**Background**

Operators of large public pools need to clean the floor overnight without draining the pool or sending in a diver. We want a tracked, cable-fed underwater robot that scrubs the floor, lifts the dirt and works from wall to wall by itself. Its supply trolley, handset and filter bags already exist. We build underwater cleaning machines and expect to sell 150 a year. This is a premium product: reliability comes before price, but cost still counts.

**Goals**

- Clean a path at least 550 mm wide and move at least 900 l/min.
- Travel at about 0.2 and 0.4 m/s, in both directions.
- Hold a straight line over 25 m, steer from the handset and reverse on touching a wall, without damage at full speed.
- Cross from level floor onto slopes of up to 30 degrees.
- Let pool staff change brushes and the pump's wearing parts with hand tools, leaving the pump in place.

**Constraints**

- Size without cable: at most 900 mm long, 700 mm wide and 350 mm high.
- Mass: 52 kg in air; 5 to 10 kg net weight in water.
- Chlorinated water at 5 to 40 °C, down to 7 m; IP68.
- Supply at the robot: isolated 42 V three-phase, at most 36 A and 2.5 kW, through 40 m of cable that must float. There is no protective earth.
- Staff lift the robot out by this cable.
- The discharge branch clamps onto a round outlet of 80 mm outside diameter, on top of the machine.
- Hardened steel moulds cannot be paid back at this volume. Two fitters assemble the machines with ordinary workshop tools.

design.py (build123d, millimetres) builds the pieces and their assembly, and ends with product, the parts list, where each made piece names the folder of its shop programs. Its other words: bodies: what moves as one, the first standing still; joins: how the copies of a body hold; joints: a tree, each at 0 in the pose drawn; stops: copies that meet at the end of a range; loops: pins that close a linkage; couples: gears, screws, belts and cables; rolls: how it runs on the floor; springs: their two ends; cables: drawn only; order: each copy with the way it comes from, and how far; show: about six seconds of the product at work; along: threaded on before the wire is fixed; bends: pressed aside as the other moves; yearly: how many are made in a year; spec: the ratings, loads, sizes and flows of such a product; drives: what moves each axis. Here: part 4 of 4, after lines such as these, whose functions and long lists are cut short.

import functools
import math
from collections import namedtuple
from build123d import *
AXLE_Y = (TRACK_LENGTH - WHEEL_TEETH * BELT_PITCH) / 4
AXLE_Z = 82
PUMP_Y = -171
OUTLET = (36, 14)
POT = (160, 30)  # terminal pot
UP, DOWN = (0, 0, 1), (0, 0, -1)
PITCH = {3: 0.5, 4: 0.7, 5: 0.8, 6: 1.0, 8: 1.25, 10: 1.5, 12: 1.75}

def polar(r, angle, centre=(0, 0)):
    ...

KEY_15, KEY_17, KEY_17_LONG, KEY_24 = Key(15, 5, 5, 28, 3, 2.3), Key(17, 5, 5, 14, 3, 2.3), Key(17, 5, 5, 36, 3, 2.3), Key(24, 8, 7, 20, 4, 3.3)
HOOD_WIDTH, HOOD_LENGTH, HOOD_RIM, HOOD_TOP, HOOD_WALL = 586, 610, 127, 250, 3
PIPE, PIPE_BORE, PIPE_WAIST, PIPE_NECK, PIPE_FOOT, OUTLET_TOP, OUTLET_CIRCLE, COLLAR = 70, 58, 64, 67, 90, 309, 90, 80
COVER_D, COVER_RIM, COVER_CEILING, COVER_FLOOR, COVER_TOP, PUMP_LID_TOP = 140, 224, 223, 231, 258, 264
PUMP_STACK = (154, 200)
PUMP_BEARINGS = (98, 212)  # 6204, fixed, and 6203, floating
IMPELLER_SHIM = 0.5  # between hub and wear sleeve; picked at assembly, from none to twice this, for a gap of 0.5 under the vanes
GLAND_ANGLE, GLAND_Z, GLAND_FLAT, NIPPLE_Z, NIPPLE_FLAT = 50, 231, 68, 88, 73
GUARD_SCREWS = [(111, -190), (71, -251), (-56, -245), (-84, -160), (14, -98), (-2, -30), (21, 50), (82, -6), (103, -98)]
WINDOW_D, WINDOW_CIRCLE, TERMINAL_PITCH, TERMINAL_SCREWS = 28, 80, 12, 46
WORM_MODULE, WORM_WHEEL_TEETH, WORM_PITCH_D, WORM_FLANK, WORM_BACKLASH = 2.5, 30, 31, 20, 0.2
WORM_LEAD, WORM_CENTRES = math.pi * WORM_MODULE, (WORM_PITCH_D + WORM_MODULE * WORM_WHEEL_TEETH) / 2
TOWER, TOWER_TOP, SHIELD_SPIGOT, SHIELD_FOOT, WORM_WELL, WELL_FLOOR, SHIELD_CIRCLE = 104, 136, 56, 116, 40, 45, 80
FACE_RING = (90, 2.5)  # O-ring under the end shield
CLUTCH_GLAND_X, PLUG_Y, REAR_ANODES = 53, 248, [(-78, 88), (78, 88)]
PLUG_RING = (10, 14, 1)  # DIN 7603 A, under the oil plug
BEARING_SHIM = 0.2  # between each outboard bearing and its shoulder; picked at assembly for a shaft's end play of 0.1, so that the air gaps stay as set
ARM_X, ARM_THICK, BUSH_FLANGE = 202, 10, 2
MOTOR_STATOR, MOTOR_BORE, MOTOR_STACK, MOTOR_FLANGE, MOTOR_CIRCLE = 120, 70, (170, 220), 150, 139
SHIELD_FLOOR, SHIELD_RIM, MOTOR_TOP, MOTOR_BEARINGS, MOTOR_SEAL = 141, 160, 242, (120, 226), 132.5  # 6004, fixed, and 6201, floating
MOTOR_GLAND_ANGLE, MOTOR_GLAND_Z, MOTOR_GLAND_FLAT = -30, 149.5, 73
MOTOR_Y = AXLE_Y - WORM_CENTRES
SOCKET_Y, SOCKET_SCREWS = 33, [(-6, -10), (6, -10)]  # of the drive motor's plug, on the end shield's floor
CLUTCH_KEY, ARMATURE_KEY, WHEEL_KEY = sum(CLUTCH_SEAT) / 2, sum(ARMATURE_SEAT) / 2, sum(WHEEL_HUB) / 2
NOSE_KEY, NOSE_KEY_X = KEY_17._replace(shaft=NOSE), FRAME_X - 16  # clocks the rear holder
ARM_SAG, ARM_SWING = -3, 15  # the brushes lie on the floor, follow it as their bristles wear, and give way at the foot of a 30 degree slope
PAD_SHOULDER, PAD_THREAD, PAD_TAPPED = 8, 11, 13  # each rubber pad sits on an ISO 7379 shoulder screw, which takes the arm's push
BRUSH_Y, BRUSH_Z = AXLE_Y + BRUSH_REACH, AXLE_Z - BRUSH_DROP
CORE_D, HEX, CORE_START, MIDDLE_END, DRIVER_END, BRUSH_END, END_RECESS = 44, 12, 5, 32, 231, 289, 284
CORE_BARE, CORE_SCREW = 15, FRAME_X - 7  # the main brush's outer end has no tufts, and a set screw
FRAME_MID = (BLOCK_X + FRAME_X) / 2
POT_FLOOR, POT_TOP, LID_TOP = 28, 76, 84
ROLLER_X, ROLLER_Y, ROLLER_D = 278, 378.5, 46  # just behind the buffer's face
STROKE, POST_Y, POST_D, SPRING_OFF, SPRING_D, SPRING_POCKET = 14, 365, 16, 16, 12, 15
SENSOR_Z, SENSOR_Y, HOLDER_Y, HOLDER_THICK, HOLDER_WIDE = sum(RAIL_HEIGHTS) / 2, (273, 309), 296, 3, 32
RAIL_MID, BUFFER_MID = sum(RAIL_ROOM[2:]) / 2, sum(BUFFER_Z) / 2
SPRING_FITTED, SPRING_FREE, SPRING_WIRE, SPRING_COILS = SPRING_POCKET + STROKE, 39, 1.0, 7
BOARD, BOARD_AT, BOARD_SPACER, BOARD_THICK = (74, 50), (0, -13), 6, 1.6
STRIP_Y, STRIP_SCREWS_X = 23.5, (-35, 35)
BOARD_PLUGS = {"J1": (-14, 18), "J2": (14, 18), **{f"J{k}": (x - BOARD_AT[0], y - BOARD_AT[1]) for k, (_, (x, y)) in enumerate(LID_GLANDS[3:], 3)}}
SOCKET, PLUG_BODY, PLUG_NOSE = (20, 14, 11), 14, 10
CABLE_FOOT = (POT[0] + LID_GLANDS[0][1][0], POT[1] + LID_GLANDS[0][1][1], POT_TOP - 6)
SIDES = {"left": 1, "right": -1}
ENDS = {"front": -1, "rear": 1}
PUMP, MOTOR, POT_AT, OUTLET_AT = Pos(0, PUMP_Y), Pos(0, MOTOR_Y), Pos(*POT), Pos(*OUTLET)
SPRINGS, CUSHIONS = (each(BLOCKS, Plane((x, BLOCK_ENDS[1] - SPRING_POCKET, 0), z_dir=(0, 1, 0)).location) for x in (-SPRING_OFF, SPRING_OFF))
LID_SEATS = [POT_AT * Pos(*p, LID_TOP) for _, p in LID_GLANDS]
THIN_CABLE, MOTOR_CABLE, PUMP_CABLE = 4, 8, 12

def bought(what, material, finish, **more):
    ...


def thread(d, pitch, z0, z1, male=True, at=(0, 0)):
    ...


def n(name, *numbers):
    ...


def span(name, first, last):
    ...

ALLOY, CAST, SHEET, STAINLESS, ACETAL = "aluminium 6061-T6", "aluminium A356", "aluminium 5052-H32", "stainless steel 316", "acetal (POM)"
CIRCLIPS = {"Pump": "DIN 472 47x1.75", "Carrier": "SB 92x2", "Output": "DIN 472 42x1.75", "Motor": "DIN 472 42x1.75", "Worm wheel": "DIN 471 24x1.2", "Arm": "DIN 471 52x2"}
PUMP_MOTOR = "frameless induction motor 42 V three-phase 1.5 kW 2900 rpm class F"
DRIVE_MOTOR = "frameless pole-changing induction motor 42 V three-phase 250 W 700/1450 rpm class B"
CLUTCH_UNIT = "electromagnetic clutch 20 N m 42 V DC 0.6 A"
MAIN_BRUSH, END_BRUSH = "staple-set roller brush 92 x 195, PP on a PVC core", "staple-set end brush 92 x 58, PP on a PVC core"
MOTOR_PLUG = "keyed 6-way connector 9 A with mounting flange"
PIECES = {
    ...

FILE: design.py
    **{f"{name} circlip": bought(f"circlip {size}", "stainless spring steel 301", "stainless steel", flexible=True) for name, size in CIRCLIPS.items()},
    **{name: bought(f"parallel key DIN 6885 A {key.width}x{key.height}x{key.length}", STAINLESS, "stainless steel")
       for name, key in {"Hub key": KEY_17, "Holder key": NOSE_KEY, "Wheel key": KEY_17_LONG, "Worm key": KEY_15, "Worm wheel key": KEY_24}.items()},

    **{name: bought(f"cable gland M{d}x1.5 IP68", "PA6", "black plastic", **thread(d, 1.5, 0, -8)) for name, d in {"Supply gland": 25, "Pump gland": 20, "Motor gland": 16, "Small gland": 12}.items()},
    **{name: bought(what, "rubber NBR", "black rubber") for name, what in {"Shaft seal": "pressure shaft seal BABSL 20x35x7", "Motor seal": "shaft seal DIN 3760 25x35x7",
                                                                           "Pump V-ring": "V-ring seal VA-25", "Face seal": "V-ring seal VA-20"}.items()},
    "Pump seal": bought("pressure shaft seal BABSL 25x42x6, 3 bar at 3000 rpm", "rubber FKM", "black rubber"),
    **{f"{name} wave washer": bought(f"wave spring washer for a {size} mm bearing seat", "spring steel", "blackened steel", flexible=True) for name, size in {"Pump": 40, "Motor": 32}.items()},
    "Worm": bought("ground worm m 2.5, one start, right hand, bore 15", "case-hardening steel 16MnCr5", "steel"),
    "Worm wheel": bought("throated worm wheel m 2.5, 30 teeth, bore 24", "phosphor bronze", "bronze"),
    "Shield O-ring": {"bought": "ORING {}x{}".format(*FACE_RING), "material": "rubber NBR"},
    "Sleeve O-ring": {"bought": "ORING 16.5x2", "material": "rubber NBR"},
    "Clutch shim": bought("shim DIN 988 17x24x0.5", "steel C45", "steel"),
    "Impeller shim": bought(f"shim DIN 988 17x24x{IMPELLER_SHIM}, A4", STAINLESS, "stainless steel"),
    "Bearing shim": bought(f"shim DIN 988 30x42x{BEARING_SHIM}", "steel C45", "steel"),
    "Pump stator": bought(PUMP_MOTOR, "electrical steel M400-50A", "copper", grams=3460),
    "Pump rotor": bought(PUMP_MOTOR, "electrical steel M400-50A", "steel", grams=1040),
    "Drive stator": bought(DRIVE_MOTOR, "electrical steel M400-50A", "copper", grams=2600),
    "Drive rotor": bought(DRIVE_MOTOR, "electrical steel M400-50A", "steel", grams=1200),
    "Clutch coil": bought(CLUTCH_UNIT, "steel C45", "zinc steel", grams=480),
    "Clutch rotor": bought(CLUTCH_UNIT, "steel C45", "zinc steel", grams=440),
    "Clutch armature": bought(CLUTCH_UNIT, "steel C45", "zinc steel", grams=350),
    "Track": bought("endless toothed belt T10-1350 x 50 with K13 guide and grip backing", "TPU", "#c2b8a0 rubber"),
    # Each brush half weighs 5 N in water, which outweighs the lift of its lightly stretched belt
    "Brush belt": bought("round belt 6 mm, welded 3% short", "TPU", "#1f7a50 rubber"),
    "Main brush core": bought(MAIN_BRUSH, "PVC", "#6e7475 plastic", threads=[{"male": False, "d": 5, "pitch": PITCH[5], "from": [0, CORE_D / 2, CORE_SCREW], "to": [0, HEX / 2, CORE_SCREW]}]),
    "Main brush tufts": bought(MAIN_BRUSH, "PP", "#dcdcd2 plastic", grams=70),
    "End brush core": bought(END_BRUSH, "PVC", "#6e7475 plastic"),
    "End brush tufts": bought(END_BRUSH, "PP", "#dcdcd2 plastic", grams=20),
    "Strip brush": bought("staple-set strip brush 52 x 24 x 16, PP", "PP", "#dcdcd2 plastic"),
    "Wheel washer": bought("washer DIN 9021 M10", STAINLESS, "stainless steel"),
    "End washer": bought("washer DIN 9021 M6", STAINLESS, "stainless steel"),
    "Bracket washer": bought("heavy washer DIN 7349 M6", STAINLESS, "stainless steel"),
    "Rubber cushion": bought("polyurethane spring rod 12 x 20, 90 Shore A", "TPU", "#b5452a rubber"),
    "Cable clamp": bought("pipe clamp half DIN 3015-1 group 2, 17.2 mm, ribbed", "PP", "black plastic"),
    "Cable clamp cover": bought("cover plate DIN 3015-1 group 2", STAINLESS, "stainless steel"),
    "Rubber pad": bought("rubber bush 8 x 15 x 12, 70 Shore A", "rubber EPDM", "black rubber"),
    "Pad screw": bought("shoulder screw ISO 7379 8 x 12, thread M6", STAINLESS, "stainless steel", **thread(6, PITCH[6], 0, -PAD_THREAD)),
    "Anode": bought("zinc anode 28 x 10", "zinc", "zinc"),
    "Grease nipple": bought("45 degree grease nipple DIN 71412 B M8x1", STAINLESS, "stainless steel", **thread(8, 1, 0, -6)),
    "Oil plug": bought("sealing screw plug DIN 910 M10x1", STAINLESS, "stainless steel", **thread(10, 1, 0, -8)),
    "Oil plug washer": bought("polyamide sealing washer DIN 7603 A {}x{}x{}".format(*PLUG_RING), "PA6", "white plastic"),
    "End plug": bought("ribbed tube plug 40 x 30", "HDPE", "black plastic"),
    "Magnet": {"bought": "MAGNET 8x3"},
    "Reed sensor": bought("reed sensor M12x1 IP68", "PA6-GF30", "black plastic", grams=15, **thread(12, 1, 0, SENSOR_Y[1] - SENSOR_Y[0])),
    "Pump terminal": bought("terminal block 3-way 10 mm2 57 A", "PA6", "grey plastic", grams=36),
    "Motor socket": bought(MOTOR_PLUG, "PA6", "white plastic"),
    "Motor plug": bought(MOTOR_PLUG, "PA6", "white plastic"),
    "Terminal strip": bought("terminal strip 9-way 6 mm2 41 A", "PA6", "grey plastic", grams=45),
    "Board spacer": bought("nylon spacer 3.2 x 6 x 6", "PA6", "white plastic"),
    "Floating cable": bought("supply cable 18 mm, 16 cores, foam-filled, with aramid braid and PUR sheath", "TPU", "black rubber", grams=270),
    "Cable sleeve": bought("corrugated float hose 28 mm with sealing cuff", "TPU", "black rubber", grams=50),
    "Guard hose": bought("clear hose 28 x 36", "TPU", "clear")}

PLACES = [(k + 1, f"{end} {side}", ENDS[end], SIDES[side]) for k, (end, side) in enumerate((e, s) for e in ENDS for s in SIDES)]
PAIR = [(k + 1, side, sign) for k, (side, sign) in enumerate(SIDES.items())]
BUMPERS = [(k + 1, end, sign) for k, (end, sign) in enumerate(ENDS.items())]


def arm(k):
    return f"Front arm-{k}" if k < 3 else f"Rear arm-{k - 2}"


def wheel(k):
    return f"Front wheel-{k}" if k < 3 else f"Rear wheel-{k - 2}"


def pivot_bush(k):
    return f"Bush-{k + 4}" if k < 3 else f"Rear bush-{k - 2}"


def middle(k):
    return f"Middle shaft-{(k + 1) // 2}" if k % 2 else f"Middle bearing-{k // 2}"


def of(k, *names):
    return [f"{name}-{k}" for name in names]


def both_rings(name, k=1):
    return of(k, f"{name} bearing inner", f"{name} bearing outer")


BODIES = {
    "frame": ["Volute-1"],
    "impeller": [*of(1, "Impeller", "Impeller shim", "Pump shaft", "Wear sleeve", "Pump rotor", "Lower pump bearing inner", "Upper pump bearing inner", "Pump V-ring", "Sleeve O-ring", "Hub key", "Hub washer"), *n("Hub nut", 1, 6)],
    "worm": of(1, "Motor shaft", "Worm", "Worm spacer", "Worm key", "Worm washer", "Worm nut", "Drive rotor", "Lower motor bearing inner", "Upper motor bearing inner"),
    "cross shaft": [*of(1, "Cross shaft", "Worm wheel", "Worm wheel key", "Worm wheel circlip"),
                    *[name for k in (1, 2) for name in of(k, "Shaft bearing inner", "Clutch rotor") + of(k + 1, "Hub key", "Hub washer", "Hub nut")]],
    **{f"rear {side} wheel": [*of(k, "Rear wheel", "Output shaft", "Clutch armature", "Clutch shim", "Face seal", "Wheel key", "Wheel hub", "Thrust washer"),
                              *of(k + 3, "Hub key", "Hub washer", "Hub nut"), *of(k + 2, "Wheel washer", "Wheel nut"),
                              *n("Shaft bearing inner", 2 * k + 1, 2 * k + 2), *n("Flange ring", 2 * k + 3, 2 * k + 4)] for k, side, _ in PAIR},
    **{f"front {side} wheel": [wheel(k), *n("Flange ring", 2 * k - 1, 2 * k), *n("Bush", 2 * k + 5, 2 * k + 6)] for k, side, _ in PAIR},
    **{f"{place} arm": [arm(k), f"Bush-{k}", pivot_bush(k), f"Brush belt-{k}"] for k, place, *_ in PLACES},
    **{f"{place} brush": [*of(k, "Driver", "Clamping shaft", "Main brush core", "Main brush tufts", "Core screw", "End brush core", "End brush tufts", "Middle screw", "End washer", "End screw"), middle(k)]
       for k, place, *_ in PLACES},
    **{f"{end} bumper": [*of(k, "Bumper rail", "Buffer", "Plunger", "Magnet", "Plunger screw"),
                         *[name for j in (2 * k - 1, 2 * k) for name in of(j, "Buffer screw", "End plug", "Roller sleeve", "Roller screw", "Dome nut")]] for k, end, _ in BUMPERS},
    **{f"{place} roller": [f"Roller-{k}"] for k, place, *_ in PLACES}}

PRESSED = [
    ("Pump rotor-1", "Pump shaft-1"), ("Pump stator-1", "Pump jacket-1"), ("Drive rotor-1", "Motor shaft-1"), ("Drive stator-1", "Motor jacket-1"),
    ("Lower pump bearing inner-1", "Pump shaft-1"), ("Upper pump bearing inner-1", "Pump shaft-1"), ("Lower motor bearing inner-1", "Motor shaft-1"), ("Upper motor bearing inner-1", "Motor shaft-1"),
    ("Lower pump bearing outer-1", "Bearing housing-1"), ("Lower motor bearing outer-1", "End shield-1"), ("Pump seal-1", "Bearing housing-1"), ("Motor seal-1", "End shield-1"),
    ("Pump V-ring-1", "Wear sleeve-1"), ("Cable sleeve-1", "Floating cable-1"), ("Guard hose-1", "Cable sleeve-1"), *[(name, "Volute-1") for name in span("Dowel", 1, 4)],
    *[pair for k in (1, 2) for pair in (of(k, "Shaft bearing inner") + ["Cross shaft-1"], of(k, "Shaft seal", "Bearing carrier"), of(k + 2, "Shaft seal") + of(k, "Output housing"),
                                        of(k, "Face seal", "Output shaft"), of(k, "Wheel hub", "Rear wheel"))],
    *[(f"Shaft bearing inner-{j}", f"Output shaft-{(j - 1) // 2}") for j in range(3, 7)],
    *[(name, "Bottom plate-1") for name in span("Small clinch nut", 1, 8) + span("Clinch nut", 1, 18) + span("Clinch nut", 23, 26)], *[(name, "Wear guard-1") for name in span("Clinch nut", 19, 22)],
    *[(f"Bush-{j}", wheel((j - 5) // 2)) for j in range(7, 11)],
    *[pair for k in range(1, 5) for pair in ((f"Bush-{k}", arm(k)), (pivot_bush(k), arm(k)), (f"End plug-{k}", f"Bumper rail-{(k + 1) // 2}"), of(k, "Rubber cushion", "Slide block"))]]
JOINS = [*[[*pair, "press"] for pair in PRESSED], *[[f"Flange ring-{j}", wheel((j + 1) // 2), "snap"] for j in range(1, 9)],
         *[[name, "Floating cable-1", "clamp"] for name in ("Cable clamp-1", "Cable clamp-2", "Supply gland-1")],
         ["Float-1", "Hood-1", "glue"], ["Side float-1", "Side plate-1", "glue"], ["Rear float-1", "Bottom plate-1", "glue"],
         ["Outlet pipe-1", "Outlet flange-1", "weld"],  # TIG, all round
         *[[*of(k, "Magnet", "Plunger"), "glue"] for k in (1, 2)], *[[*of(k, "Rear holder", "Output housing"), "clamp"] for k in (1, 2)]]

X, Y, Z = [1, 0, 0], [0, 1, 0], [0, 0, 1]


def hinge(name, on, at, axis, **more):
    return {"name": name, "type": "hinge", "on": on, "moves": name, "at": list(at), "axis": axis, **more}


JOINTS = [
    hinge("impeller", "frame", (0, PUMP_Y, PUMP_BEARINGS[0]), Z), hinge("worm", "frame", (0, MOTOR_Y, MOTOR_BEARINGS[0]), Z), hinge("cross shaft", "frame", (0, AXLE_Y, AXLE_Z), X),
    *[hinge(f"{place} wheel", "frame", (side * WHEEL_KEY, end * AXLE_Y, AXLE_Z), X) for _, place, end, side in PLACES],
    # At 0 the bristles lie on the floor. The pad stops the arm only at ARM_SAG, which worn bristles or a dip in the floor let it reach
    *[hinge(f"{place} arm", "frame", (side * ARM_X, end * AXLE_Y, AXLE_Z), [end, 0, 0], **{"range": [0, ARM_SWING], "holds_by": "load"} if side > 0 else {}) for _, place, end, side in PLACES],
    *[hinge(f"{place} brush", f"{place} arm", (side * ARM_X, end * BRUSH_Y, BRUSH_Z), X) for _, place, end, side in PLACES],
    *[{"name": f"{end} bumper", "type": "slide", "on": "frame", "moves": f"{end} bumper", "at": [0, sign * POST_Y, RAIL_MID], "axis": [0, -sign, 0], "range": [0, STROKE]} for _, end, sign in BUMPERS],
    *[hinge(f"{place} roller", f"{place.split()[0]} bumper", (side * ROLLER_X, end * ROLLER_Y, RAIL_MID), Z) for _, place, end, side in PLACES]]

COUPLES = [
    # The coils' magnetism presses these discs together, face to face. To steer, one is released and its track runs free; both stand engaged
    *[{"follows": f"rear {side} wheel", "drive": "cross shaft", "ratio": 1, "between": of(k, "Clutch armature", "Clutch rotor"), "friction": True} for k, side, _ in PAIR],
    {"follows": "worm", "drive": "cross shaft", "ratio": WORM_WHEEL_TEETH, "between": ["Worm-1", "Worm wheel-1"]},
    *[{"follows": f"front {side} wheel", "drive": f"rear {side} wheel", "between": of(k, "Front wheel", "Rear wheel"), "belt": f"Track-{k}"} for k, side, _ in PAIR],
    *[{"follows": f"{place} brush", "drive": f"{place} wheel", "between": [f"Driver-{k}", wheel(k)], "belt": f"Brush belt-{k}"} for k, place, *_ in PLACES]]


def put(what, way=None, travel=0, **more):
    step = {"put": [what] if isinstance(what, str) else what, **more}
    return {**step, "from": [float(v) for v in way], "travel": travel} if way else step


def group(name, *steps):
    return {"group": name, "steps": list(steps)}


def stretched(what):
    return put(what, in_place="opened")  # an O-ring is stretched over its spigot


def looped(what):
    return put(what, in_place="wound")  # a track goes on together with its wheels, the fork set back, and a round belt is welded where it runs


def output_steps(k, side, s):
    out, inward = (s, 0, 0), (-s, 0, 0)
    return [
        group(f"{side} carrier", put(f"Bearing carrier-{k}"), put(f"Shaft seal-{k}", inward, 30), put(f"Bearing shim-{k}", inward, 20), stretched(f"Carrier O-ring-{k}")),
        group(f"{side} output shaft", put(f"Output shaft-{k}"), put(both_rings("Shaft", 2 * k + 1), inward, 50), put(both_rings("Shaft", 2 * k + 2), out, 100)),
        group(f"{side} output", put(f"Output housing-{k}"), put(f"Shaft seal-{k + 2}", inward, 125), put(f"Bearing shim-{k + 2}", inward, 115), put(f"@{side} output shaft", inward, 200),
              put(f"Output circlip-{k}", inward, 40), put(f"Clutch shim-{k}", inward, 40), put(f"Hub key-{k + 3}", path=[[0, 0, 6], [-40 * s, 0, 0]]), put(f"Clutch armature-{k}", inward, 40),
              put(f"Hub washer-{k + 3}", inward, 15), put(f"Hub nut-{k + 3}", inward, 15), put(f"Face seal-{k}", out, 70), stretched(f"Output O-ring-{k}"))]


def clutch_steps(k, side, s):
    out = (s, 0, 0)
    return [put(f"@{side} carrier", out, 100), put(f"Carrier circlip-{k}", out, 75), put(f"Hub key-{k + 1}", path=[[0, 0, 6], [55 * s, 0, 0]]), put(f"Clutch coil-{k}", out, 60),
            put(span("Coil screw", 3 * k - 2, 3 * k), out, 65), put(f"Clutch rotor-{k}", out, 55), put(f"Hub washer-{k + 1}", out, 40), put(f"Hub nut-{k + 1}", out, 40),
            put(f"@{side} output", out, 30), put(span("Output screw", *((1, 2) if s > 0 else (3, 6))), out, 25)]


def corner_steps(k, place, end, s):
    out, inward = (s, 0, 0), (-s, 0, 0)
    hub = [put(f"Bush-{2 * k + 5}", inward, 35), put(f"Bush-{2 * k + 6}", out, 30)] if end < 0 else [put(f"Wheel hub-{k - 2}", out, 55)]
    return [
        group(f"{place} spindle", put(middle(k)), put(f"Middle screw-{k}", inward, 70), put(f"Clamping shaft-{k}", out, 20)),
        group(f"{place} brush half", put(arm(k)), put([f"Bush-{k}", pivot_bush(k)], inward, 15), put(f"Driver-{k}", out, 20), put(of(k, "Main brush core", "Main brush tufts"), inward, 10),
              put(f"@{place} spindle", inward, 290), put(of(k, "End brush core", "End brush tufts"), out, 60), put(f"End washer-{k}", out, 35), put(f"End screw-{k}", out, 50),
              put(f"Core screw-{k}", (0, -s, 0), 45)),
        group(f"{place} wheel set", put(wheel(k)), put(f"Flange ring-{2 * k - 1}", inward, 25), put(f"Flange ring-{2 * k}", out, 5), *hub),
        group(f"{place} stop", put(f"Pad screw-{k}"), put(f"Rubber pad-{k}", inward, 25)), put(f"@{place} stop", out, 15), put(f"@{place} brush half", out, 330),
        *([put(f"Stub axle-{k}", out, 50), put(f"Axle set screw-{k}", UP, 35)] if end < 0 else [put(f"Arm circlip-{k - 2}", out, 85), put(f"Thrust washer-{k - 2}", out, 60),
                                                                                                   put(f"Wheel key-{k - 2}", UP, 10)]),
        put(f"@{place} wheel set", out, 110), put(f"Wheel washer-{k}", out, 20), put(f"Wheel nut-{k}", out, 20), looped(f"Brush belt-{k}")]


def bumper_steps(k, end, s):
    pair, out, inward = (2 * k - 1, 2 * k), (0, s, 0), (0, -s, 0)
    blocks = [step for j, side in zip(pair, (1, -1)) for step in (put(f"@slide {j}", (side, 0, 0), 135), put(f"End plug-{j}", (side, 0, 0), 55))]
    return [
        *[group(f"slide {j}", put(f"Slide block-{j}"), put(of(j, "Return spring", "Rubber cushion"), out, 20)) for j in pair],
        group(f"{end} bumper set", put(f"Bumper rail-{k}"), put(f"Plunger-{k}", inward, 10), put(f"Magnet-{k}", inward, 5), put(f"Plunger screw-{k}", out, 55), put(f"Buffer-{k}", out, 10),
              put(n("Buffer screw", *pair), out, 15), *blocks, put(n("Roller", *pair), DOWN, 30), put(n("Roller sleeve", *pair), DOWN, 30), put(n("Roller screw", *pair), DOWN, 40),
              put(n("Dome nut", *pair), UP, 10), put(n("Post", *pair), DOWN, 10), put(n("Bumper bracket", *pair), DOWN, 10), put(n("Post screw", *pair), DOWN, 35)),
        put(f"Sensor holder-{k}", UP, 20), put(n("Holder screw", *pair), UP, 15),
        group(f"{end} sensor", put(f"Reed sensor-{k}"), put(f"Sensor nut-{2 * k}", out, 15)), put(f"@{end} sensor", out, 30), put(f"Sensor nut-{2 * k - 1}", inward, 22),
        put(f"@{end} bumper set", UP, 30), put(span("Bracket washer", 4 * k - 3, 4 * k), UP, 5), put(span("Bracket screw", 4 * k - 3, 4 * k), UP, 25)]


ORDER = [
    put("Volute-1"), put(span("Dowel", 1, 4), UP, 15), put("Fork-1", UP, 30), put(n("Jack screw", 1, 2), (0, -1, 0), 20), put(span("Washer", 1, 4), UP, 5), put(span("Fork screw", 1, 4), UP, 40),
    put(n("Mounting block", 1, 2), UP, 40), put(n("Washer", 9, 10), UP, 5), put(n("Frame screw", 5, 6), UP, 30),
    group("outlet", put("Outlet flange-1"), put("Outlet pipe-1", UP, 20)), put("@outlet", UP, 30), put(span("Outlet screw", 1, 3), UP, 25),
    group("pump rotor", put("Pump shaft-1"), put("Pump rotor-1", UP, 105), put(both_rings("Upper pump"), UP, 15)),
    group("pump stator", put("Pump jacket-1"), put("Pump stator-1", DOWN, 130)),
    group("pump cover", put("Pump cover-1"), put("Pump terminal-1", UP, 30), put(n("Terminal screw", 7, 8), UP, 35), stretched("Pump O-ring-2"),
          put("Pump gland-1", (*polar(1, GLAND_ANGLE), 0), 15)),
    group("pump lid", put("Pump lid-1"), stretched("Lid O-ring-2")),
    group("pump", put("Bearing housing-1"), put(both_rings("Lower pump"), UP, 25), put("Pump circlip-1", UP, 10), stretched("Pump O-ring-1"), put("Grease nipple-1", (-1, 0, 0), 10),
          put("@pump rotor", UP, 90), stretched("Sleeve O-ring-1"), put("Wear sleeve-1", DOWN, 70), put("Pump seal-1", DOWN, 70), put("Seal cover-1", DOWN, 55), put(span("Seal cover screw", 1, 3), DOWN, 20),
          put("Pump V-ring-1", DOWN, 50), put("Impeller shim-1", DOWN, 45), put("Hub key-1", X, 10), put("Impeller-1", DOWN, 45), put("Hub washer-1", DOWN, 20),
          put("Hub nut-1", DOWN, 20), put("Hub nut-6", DOWN, 15), put("@pump stator", UP, 130), put("Pump wave washer-1", UP, 5), put("@pump cover", UP, 25)),
    put("@pump", UP, 90), put(span("Pump stud", 1, 3), UP, 200), put(span("Washer", 11, 13), UP, 15), put(span("Nut", 1, 3), UP, 15), put("@pump lid", UP, 15), put(span("Lid screw", 5, 8), UP, 20),
    group("suction cover", put("Wear guard-1"), put(span("Clinch nut", 19, 22), UP, 5)), put("@suction cover", DOWN, 20), put(span("Guard screw", 1, len(GUARD_SCREWS)), DOWN, 15),
    group("cross shaft set", put("Cross shaft-1"), put("Worm wheel key-1", UP, 10), put("Worm wheel-1", (-1, 0, 0), 105), put("Worm wheel circlip-1", (-1, 0, 0), 80),
          *[put(both_rings("Shaft", k), (s, 0, 0), 70) for k, _, s in PAIR]),
    *[step for pair in PAIR for step in output_steps(*pair)],
    group("drive rotor", put("Motor shaft-1"), put("Drive rotor-1", UP, 75), put(both_rings("Upper motor"), UP, 15)),
    group("drive stator", put("Motor jacket-1"), put("Drive stator-1", DOWN, 80)),
    group("worm set", put("End shield-1"), put("Motor seal-1", DOWN, 25), put(both_rings("Lower motor"), DOWN, 20), put("Motor circlip-1", DOWN, 10), stretched(["Spigot O-ring-1", "Motor O-ring-1"]),
          put(["Motor socket-1", "Motor plug-1"], UP, 30), put(n("Terminal screw", 9, 10), UP, 35),
          put("@drive rotor", UP, 125), put("Worm spacer-1", DOWN, 75), put("Worm key-1", X, 10), put("Worm-1", DOWN, 60), put("Worm washer-1", DOWN, 15), put("Worm nut-1", DOWN, 15)),
    group("drive unit", put("Gear housing-1"), put("@cross shaft set", X, 205), *[step for pair in PAIR for step in clutch_steps(*pair)], put("Cable stay-1", UP, 25), put(n("Stay screw", 1, 2), X, 30), put("Shield O-ring-1", UP, 5),
          put("@worm set", UP, 90, lead=WORM_LEAD, at=[0, MOTOR_Y, AXLE_Z]), put(span("Shield screw", 1, 3), UP, 100), put("Motor gland-1", (*polar(1, MOTOR_GLAND_ANGLE), 0), 12),
          put("Motor wave washer-1", UP, 5), put("@drive stator", UP, 85), put(span("Jacket screw", 1, 3), UP, 20), put("Oil plug washer-1", UP, 5), put([*n("Small gland", 1, 2), "Oil plug-1"], UP, 12),
          *[step for k, _, s in PAIR for step in (put(f"Holder key-{k}", Y, 10), put(f"Rear holder-{k}", (s, 0, 0), 125), put(f"Clamp screw-{k}", UP, 35))]),
    put("@drive unit", UP, 60), put(span("Washer", 5, 8), UP, 5), put(span("Frame screw", 1, 4), UP, 30), put(span("Anode", 1, 4), UP, 5), put(span("Anode screw", 1, 4), UP, 25),
    group("lid", put("Pot lid-1"), stretched("Lid O-ring-1"), put(["Supply gland-1", "Pump gland-2", "Motor gland-2", *span("Small gland", 3, 6)], UP, 12)),
    group("pot", put("Terminal pot-1"), put([*span("Board spacer", 1, 4), "Terminal strip-1"], UP, 50), put("Clutch board-1", UP, 45), put(span("Terminal screw", 1, 6), UP, 55), put("@lid", UP, 15),
          put(span("Lid screw", 1, 4), UP, 20)),
    group("bottom", put("Bottom plate-1"), put(span("Clinch nut", 11, 18) + span("Clinch nut", 23, 26), UP, 5), *[put(span("Clinch nut", 5 * k - 4, 5 * k), (0, -s, 0), 5) for k, _, s in BUMPERS],
          *[put(span("Small clinch nut", 4 * k - 3, 4 * k), (-s, 0, 0), 5) for k, _, s in PAIR], put(span("Threaded block", 1, 4), UP, 30), put(span("Block screw", 1, 4), DOWN, 20), put(span("Adjusting stud", 1, 4), UP, 20),
          put(n("Nut", 4, 6, 8, 10), UP, 45), put(n("Washer", 14, 16, 18, 20), UP, 40), put(n("Slide rail", 1, 2), DOWN, 5), put(span("Slide screw", 1, 8), DOWN, 20),
          put(n("Strip brush", 1, 2), DOWN, 5), put(span("Strip brush screw", 1, 4), DOWN, 20),
          *[step for k, _, s in BUMPERS for step in (put(f"Skirt-{k}", (0, s, 0), 5), put(f"Clamp strip-{k}", (0, s, 0), 5), put(span("Skirt screw", 5 * k - 4, 5 * k), (0, s, 0), 15))],
          put("@pot", UP, 30), put(span("Pot screw", 1, 3), DOWN, 15), put("Rear float-1", UP, 10)),
    put("@bottom", DOWN, 125), put(n("Washer", 15, 17, 19, 21), UP, 25), put(n("Nut", 5, 7, 9, 11), UP, 25), put("Diffuser ring-1", DOWN, 35), put(span("Diffuser screw", 1, 4), DOWN, 20),
    *[step for place in PLACES for step in corner_steps(*place)],
    looped("Track-1"), looped("Track-2"), group("left side", put("Side plate-1"), put("Side float-1", (-1, 0, 0), 5)), put("@left side", X, 65), put("Side plate-2", (-1, 0, 0), 10),
    *[step for k, _, s in PAIR for step in (put(f"Side rail-{k}", (s, 0, 0), 10), put(span("Side screw", 4 * k - 3, 4 * k), (s, 0, 0), 20))],
    *[step for bumper in BUMPERS for step in bumper_steps(*bumper)],
    group("cable set", put("Floating cable-1"), put("Cable sleeve-1", along="Floating cable-1"), put("Guard hose-1", along="Cable sleeve-1"), put("Cable clamp-1", (-1, 0, 0), 20), put("Cable clamp-2", X, 20)),
    put("@cable set", UP, 55), put("Cable clamp cover-1", X, 5), put(n("Cable clamp screw", 1, 2), X, 50),
    group("float hood", put("Hood-1"), put("Float-1", DOWN, 125)), put("@float hood", UP, 230), put("Outlet collar-1", UP, 80)]


def cable(d, finish, *points):
    """Through points on the frame; a point may carry its direction."""
    spots = [Vector(p[:3]) for p in points]
    legs = [(b - a).normalized() for a, b in zip(spots, spots[1:])]
    ways = [Vector(p[3]) if len(p) > 3 else a + b for p, a, b in zip(points, legs[:1] + legs, legs + legs[-1:])]
    return {"d": d, "finish": finish, "through": [["frame", [round(v, 1) for v in spot], [round(v, 3) for v in way.normalized()]] for spot, way in zip(spots, ways)]}


def out_of_pot(k, foot, high=32):
    """From its terminal up through the lid's gland k."""
    x, y, _ = LID_SEATS[k].position
    return (x, y, foot, UP), (x, y, LID_TOP + high, UP)


def thin_lead(k, angle):
    """From the board through gland k, and over toward that angle."""
    foot, top = out_of_pot(k, BOARD_TOP, 22)
    return foot, top, (*polar(LEAD_BEND, angle, top[:2]), top[2] + LEAD_BEND, (*polar(1, angle), 0))


def through_gland(centre, angle, z, *radii):
    return [(*polar(r, angle, centre), z, (*polar(-1, angle), 0)) for r in radii]


def clutch_lead(s):
    """Down through its gland, and round the ring room to the coil's back, with slack to draw the coil out."""
    x, r = s * CLUTCH_GLAND_X, PLUG_Y - AXLE_Y
    return [(s * 84, 200, 162), (*polar(LEAD_BEND, -90 + 35 * s, (x, PLUG_Y)), TOWER_TOP + 22 + LEAD_BEND, (*polar(-1, -90 + 35 * s), 0)), (x, PLUG_Y, TOWER_TOP + 22, DOWN), (x, PLUG_Y, AXLE_Z + 16, DOWN),
            *[(x + s * out, *polar(r + 2, angle, (AXLE_Y, AXLE_Z))) for out, angle in ((0, -15), (-1, -60), (0, -105), (2.5, -140), (3, -165))]]


def pump_core(k, end):
    """From the cable (1) or the winding (-1) through a window to terminal k."""
    at, turn = PUMP * Rot(0, 0, GLAND_ANGLE), Rot(0, 0, GLAND_ANGLE)
    start = ((GLAND_FLAT - 13, 4.5 * k, GLAND_Z), (-1, 0, 0.2)) if end > 0 else ((-43, 6 * k, PUMP_STACK[1] + 20), UP)
    way = [start, ((end * 33, 7.5 * k, COVER_FLOOR + 7), (-end, 0.3 * k, 0.6)), ((end * 10, TERMINAL_PITCH * k, COVER_FLOOR + 12), (-end, 0, 0))]
    return cable(4.5, "copper", *[(*(at * Pos(p)).position, tuple((turn * Pos(to)).position)) for p, to in way])


def sensor_lead(s):
    return (0, s * (SENSOR_Y[0] - 2), SENSOR_Z, (0, s, 0)), (0, s * SENSOR_Y[0], SENSOR_Z, (0, s, 0))


STRIP_TOP, BOARD_TOP = POT_FLOOR + 17, POT_FLOOR + BOARD_SPACER + BOARD_THICK
CORD_Z, LEAD_BEND = HOOD_TOP + 5.5, 17
SOCKET_Z, WINDING_LEAD = SHIELD_FLOOR + SOCKET[2] / 2, 46
# Supply: the trolley's isolating transformer gives 48 V three-phase at 36 A (50 V unloaded), of which 42 V reach the robot. No earth.
# Its main switch, fuse and overload trip cut all drives, and its contactors set speed and direction. Trolley, handset and filter bags are left out
# Load while cleaning: pump 27.5 A (1.7 kW in, cos phi 0.85), drive 7 A, clutches 1.2 A: 35.7 A. The impeller is sized for that; the motor would bear 1.5 kW at its shaft, 31 A.
# The pump starts on about 52 A for half a second, within the short-time rating of its cores and terminals (120 A a mm2 for one second).
# Floating cable, 16 cores: 3 x 6 mm2 for the pump and 6 x 1 mm2 for the drive motor's two speeds, to the nine ways of the terminal strip;
# 2 x 0.5 mm2 (42 V) straight to plug J1; 5 x 0.25 mm2 (two steering lines, two sensor lines and their common) straight to plug J2.
# Pump motor: 3 x 4 mm2 cable to the terminal block under its lid. Drive motor: 6 x 1 mm2 cable to the keyed socket in its end shield.
# Clutches, 42 V DC, 0.6 A each: 2 A fuse, rectifier and switches on the board, plugs J3 and J4, 2 x 0.25 mm2. Reed sensors: plugs J5 and J6, 2 x 0.25 mm2.
CABLES = [
    cable(12, "grey rubber", (*CABLE_FOOT, DOWN), (CABLE_FOOT[0], POT[1] + STRIP_Y + 3, STRIP_TOP, DOWN)),
    *[cable(3, "grey rubber", (CABLE_FOOT[0] + off, CABLE_FOOT[1] - 6, CABLE_FOOT[2], DOWN), (POT[0] + x + BOARD_AT[0], POT[1] + y + BOARD_AT[1], BOARD_TOP, DOWN))
      for off, (x, y) in ((-4, BOARD_PLUGS["J1"]), (4, BOARD_PLUGS["J2"]))],
    cable(PUMP_CABLE, "black rubber", *out_of_pot(1, STRIP_TOP), (174, 43, 160), (143, 1, 208), *through_gland((0, PUMP_Y), GLAND_ANGLE, GLAND_Z, 140, GLAND_FLAT + 28, GLAND_FLAT - 13)),
    *[pump_core(k, end) for k in (-1, 0, 1) for end in (1, -1)],
    cable(MOTOR_CABLE, "black rubber", *out_of_pot(2, STRIP_TOP), (122, 68, 149.5, (-0.15, 1, 0)), *through_gland((0, MOTOR_Y), MOTOR_GLAND_ANGLE, MOTOR_GLAND_Z, MOTOR_GLAND_FLAT + 27, 54)),
    cable(4, "grey rubber", *through_gland((0, MOTOR_Y), MOTOR_GLAND_ANGLE, MOTOR_GLAND_Z, 54), (36, MOTOR_Y - 4, 150), (31, MOTOR_Y + 21, 149.5), (SOCKET[0] / 2, MOTOR_Y + SOCKET_Y, SOCKET_Z, (-1, 0, 0))),
    # The winding's leads are plugged in with the jacket raised, and lie down along the wall as it is lowered and given a third of a turn
    cable(4, "copper", (-SOCKET[0] / 2 - PLUG_BODY, MOTOR_Y + SOCKET_Y, SOCKET_Z, (-1, 0, 0)), *[(*polar(WINDING_LEAD, angle, (0, MOTOR_Y)), MOTOR_GLAND_Z) for angle in range(160, 300, 30)],
          (*polar(WINDING_LEAD, 310, (0, MOTOR_Y)), MOTOR_STACK[0] - 15)),
    cable(THIN_CABLE, "black rubber", *thin_lead(3, 65), (204, 62, 121), (186, 100, 120), (140, 122, 122), (102, 150, 136), *clutch_lead(1)),
    cable(THIN_CABLE, "black rubber", *thin_lead(4, 145), (94, 43, 121), (60, 64, 119), (-50, 70, 119), (-96, 116, 120), (-98, 164, 136), *clutch_lead(-1)),
    cable(THIN_CABLE, "black rubber", *thin_lead(5, 0), (212, 24, 121), (212, 72, 120), (190, 110, 120), (144, 134, 122), (112, 164, 134), (84, 206, 143), (46, 232, 147),
          (12, 250, SENSOR_Z), *sensor_lead(1)),
    cable(THIN_CABLE, "black rubber", *thin_lead(6, -92), (140, -70, 120), (108, -172, 117), (82, -212, 119), (54, -236, 134), (20, -248, SENSOR_Z - 1), *sensor_lead(-1)),
    # recovery cord, tied to the rear bumper's brackets
    cable(10, "#e8960f rubber", (-FRAME_MID + 20, 322, 132), (-135, 313, 200), (-116, 306, 249), (-108, 285, CORD_Z + 3), (-88, 205, CORD_Z), (-50, 130, CORD_Z), (8, 112, CORD_Z + 3), (50, 106, CORD_Z + 4),
          (92, 108, CORD_Z), (135, 122, CORD_Z), (177, 185, CORD_Z), (196, 248, CORD_Z), (206, 290, CORD_Z + 3), (210, 309, 247), (208, 314, 200), (FRAME_MID + 20, 322, 132))]

WHEEL_SPEED = 1450 * 6 / WORM_WHEEL_TEETH  # degrees a second: 0.4 m/s
product = {
    "name": "Tracked underwater pool cleaning robot",
    "yearly": 150,
    "pieces": PIECES,
    "bodies": BODIES,
    "joins": JOINS,
    "joints": JOINTS,
    "couples": COUPLES,
    "loops": [{"between": [f"{end} left brush", f"{end} right brush"], "at": [0, sign * BRUSH_Y, BRUSH_Z], "axis": X} for _, end, sign in BUMPERS],
    "stops": [*[{"joint": f"{place} arm", "at": ARM_SWING, "between": [arm(k), f"Rubber pad-{k}"]} for k, place, _, side in PLACES if side > 0],
              *[{"joint": f"{end} bumper", "at": at, "between": [f"Bumper rail-{k}", f"Slide block-{2 * k}"]} for k, end, _ in BUMPERS for at in (0, STROKE)]],
    "bends": [[f"Rubber cushion-{k}", f"Bumper rail-{(k + 1) // 2}"] for k in range(1, 5)],
    "springs": [{"copy": f"Return spring-{k}", "from": ["frame", list(SPRINGS[k - 1].position)], "to": [f"{place.split()[0]} bumper", list((SPRINGS[k - 1] * Pos(0, 0, SPRING_FITTED)).position)]}
                for k, place, *_ in PLACES],
    "drives": [{"joint": "impeller", "by": ["Pump stator-1", "Pump rotor-1"], "rated": 4.9, "peak": 8.5, "speed": 2900 * 6},
               {"joint": "cross shaft", "by": ["Drive stator-1", "Drive rotor-1"], "rated": 30, "peak": 40, "speed": WHEEL_SPEED}],
    "rolls": {"along": [0, -1, 0], "wheels": [[f"rear {side} wheel", f"Rear wheel-{k}"] for k, side, _ in PAIR], "driven_by": "rear left wheel"},
    "cables": CABLES,
    "order": ORDER,
    "show": [{"move": {"impeller": 720}, "seconds": 0.6, "steady": True},
             {"move": {"cross shaft": 360, "impeller": 3600}, "seconds": 2, "steady": True},
             {"move": {"front bumper": STROKE, "front left arm": ARM_SWING, "impeller": 4320}, "seconds": 0.5},
             {"move": {"front bumper": 0, "front left arm": 0, "impeller": 5040}, "seconds": 0.5},
             {"move": {"cross shaft": 0, "impeller": 7920}, "seconds": 2, "steady": True},
             {"move": {"rear bumper": STROKE, "rear left arm": ARM_SWING, "impeller": 8640}, "seconds": 0.5}],
    "spec": {"grams": 52000, "volts": 42, "watts": 2500, "ip": 68, "depth_m": 7, "celsius": [5, 40],
             "loads": [{"on": "Cable clamp-2", "newtons": 560, "way": Y}],  # lifted out of the water by its cable
             "flows": [{"of": "water", "bar": 1.2, "in": [24, PUMP_Y, 17], "out": [*OUTLET, OUTLET_TOP - 5], "bore": 5}]}}
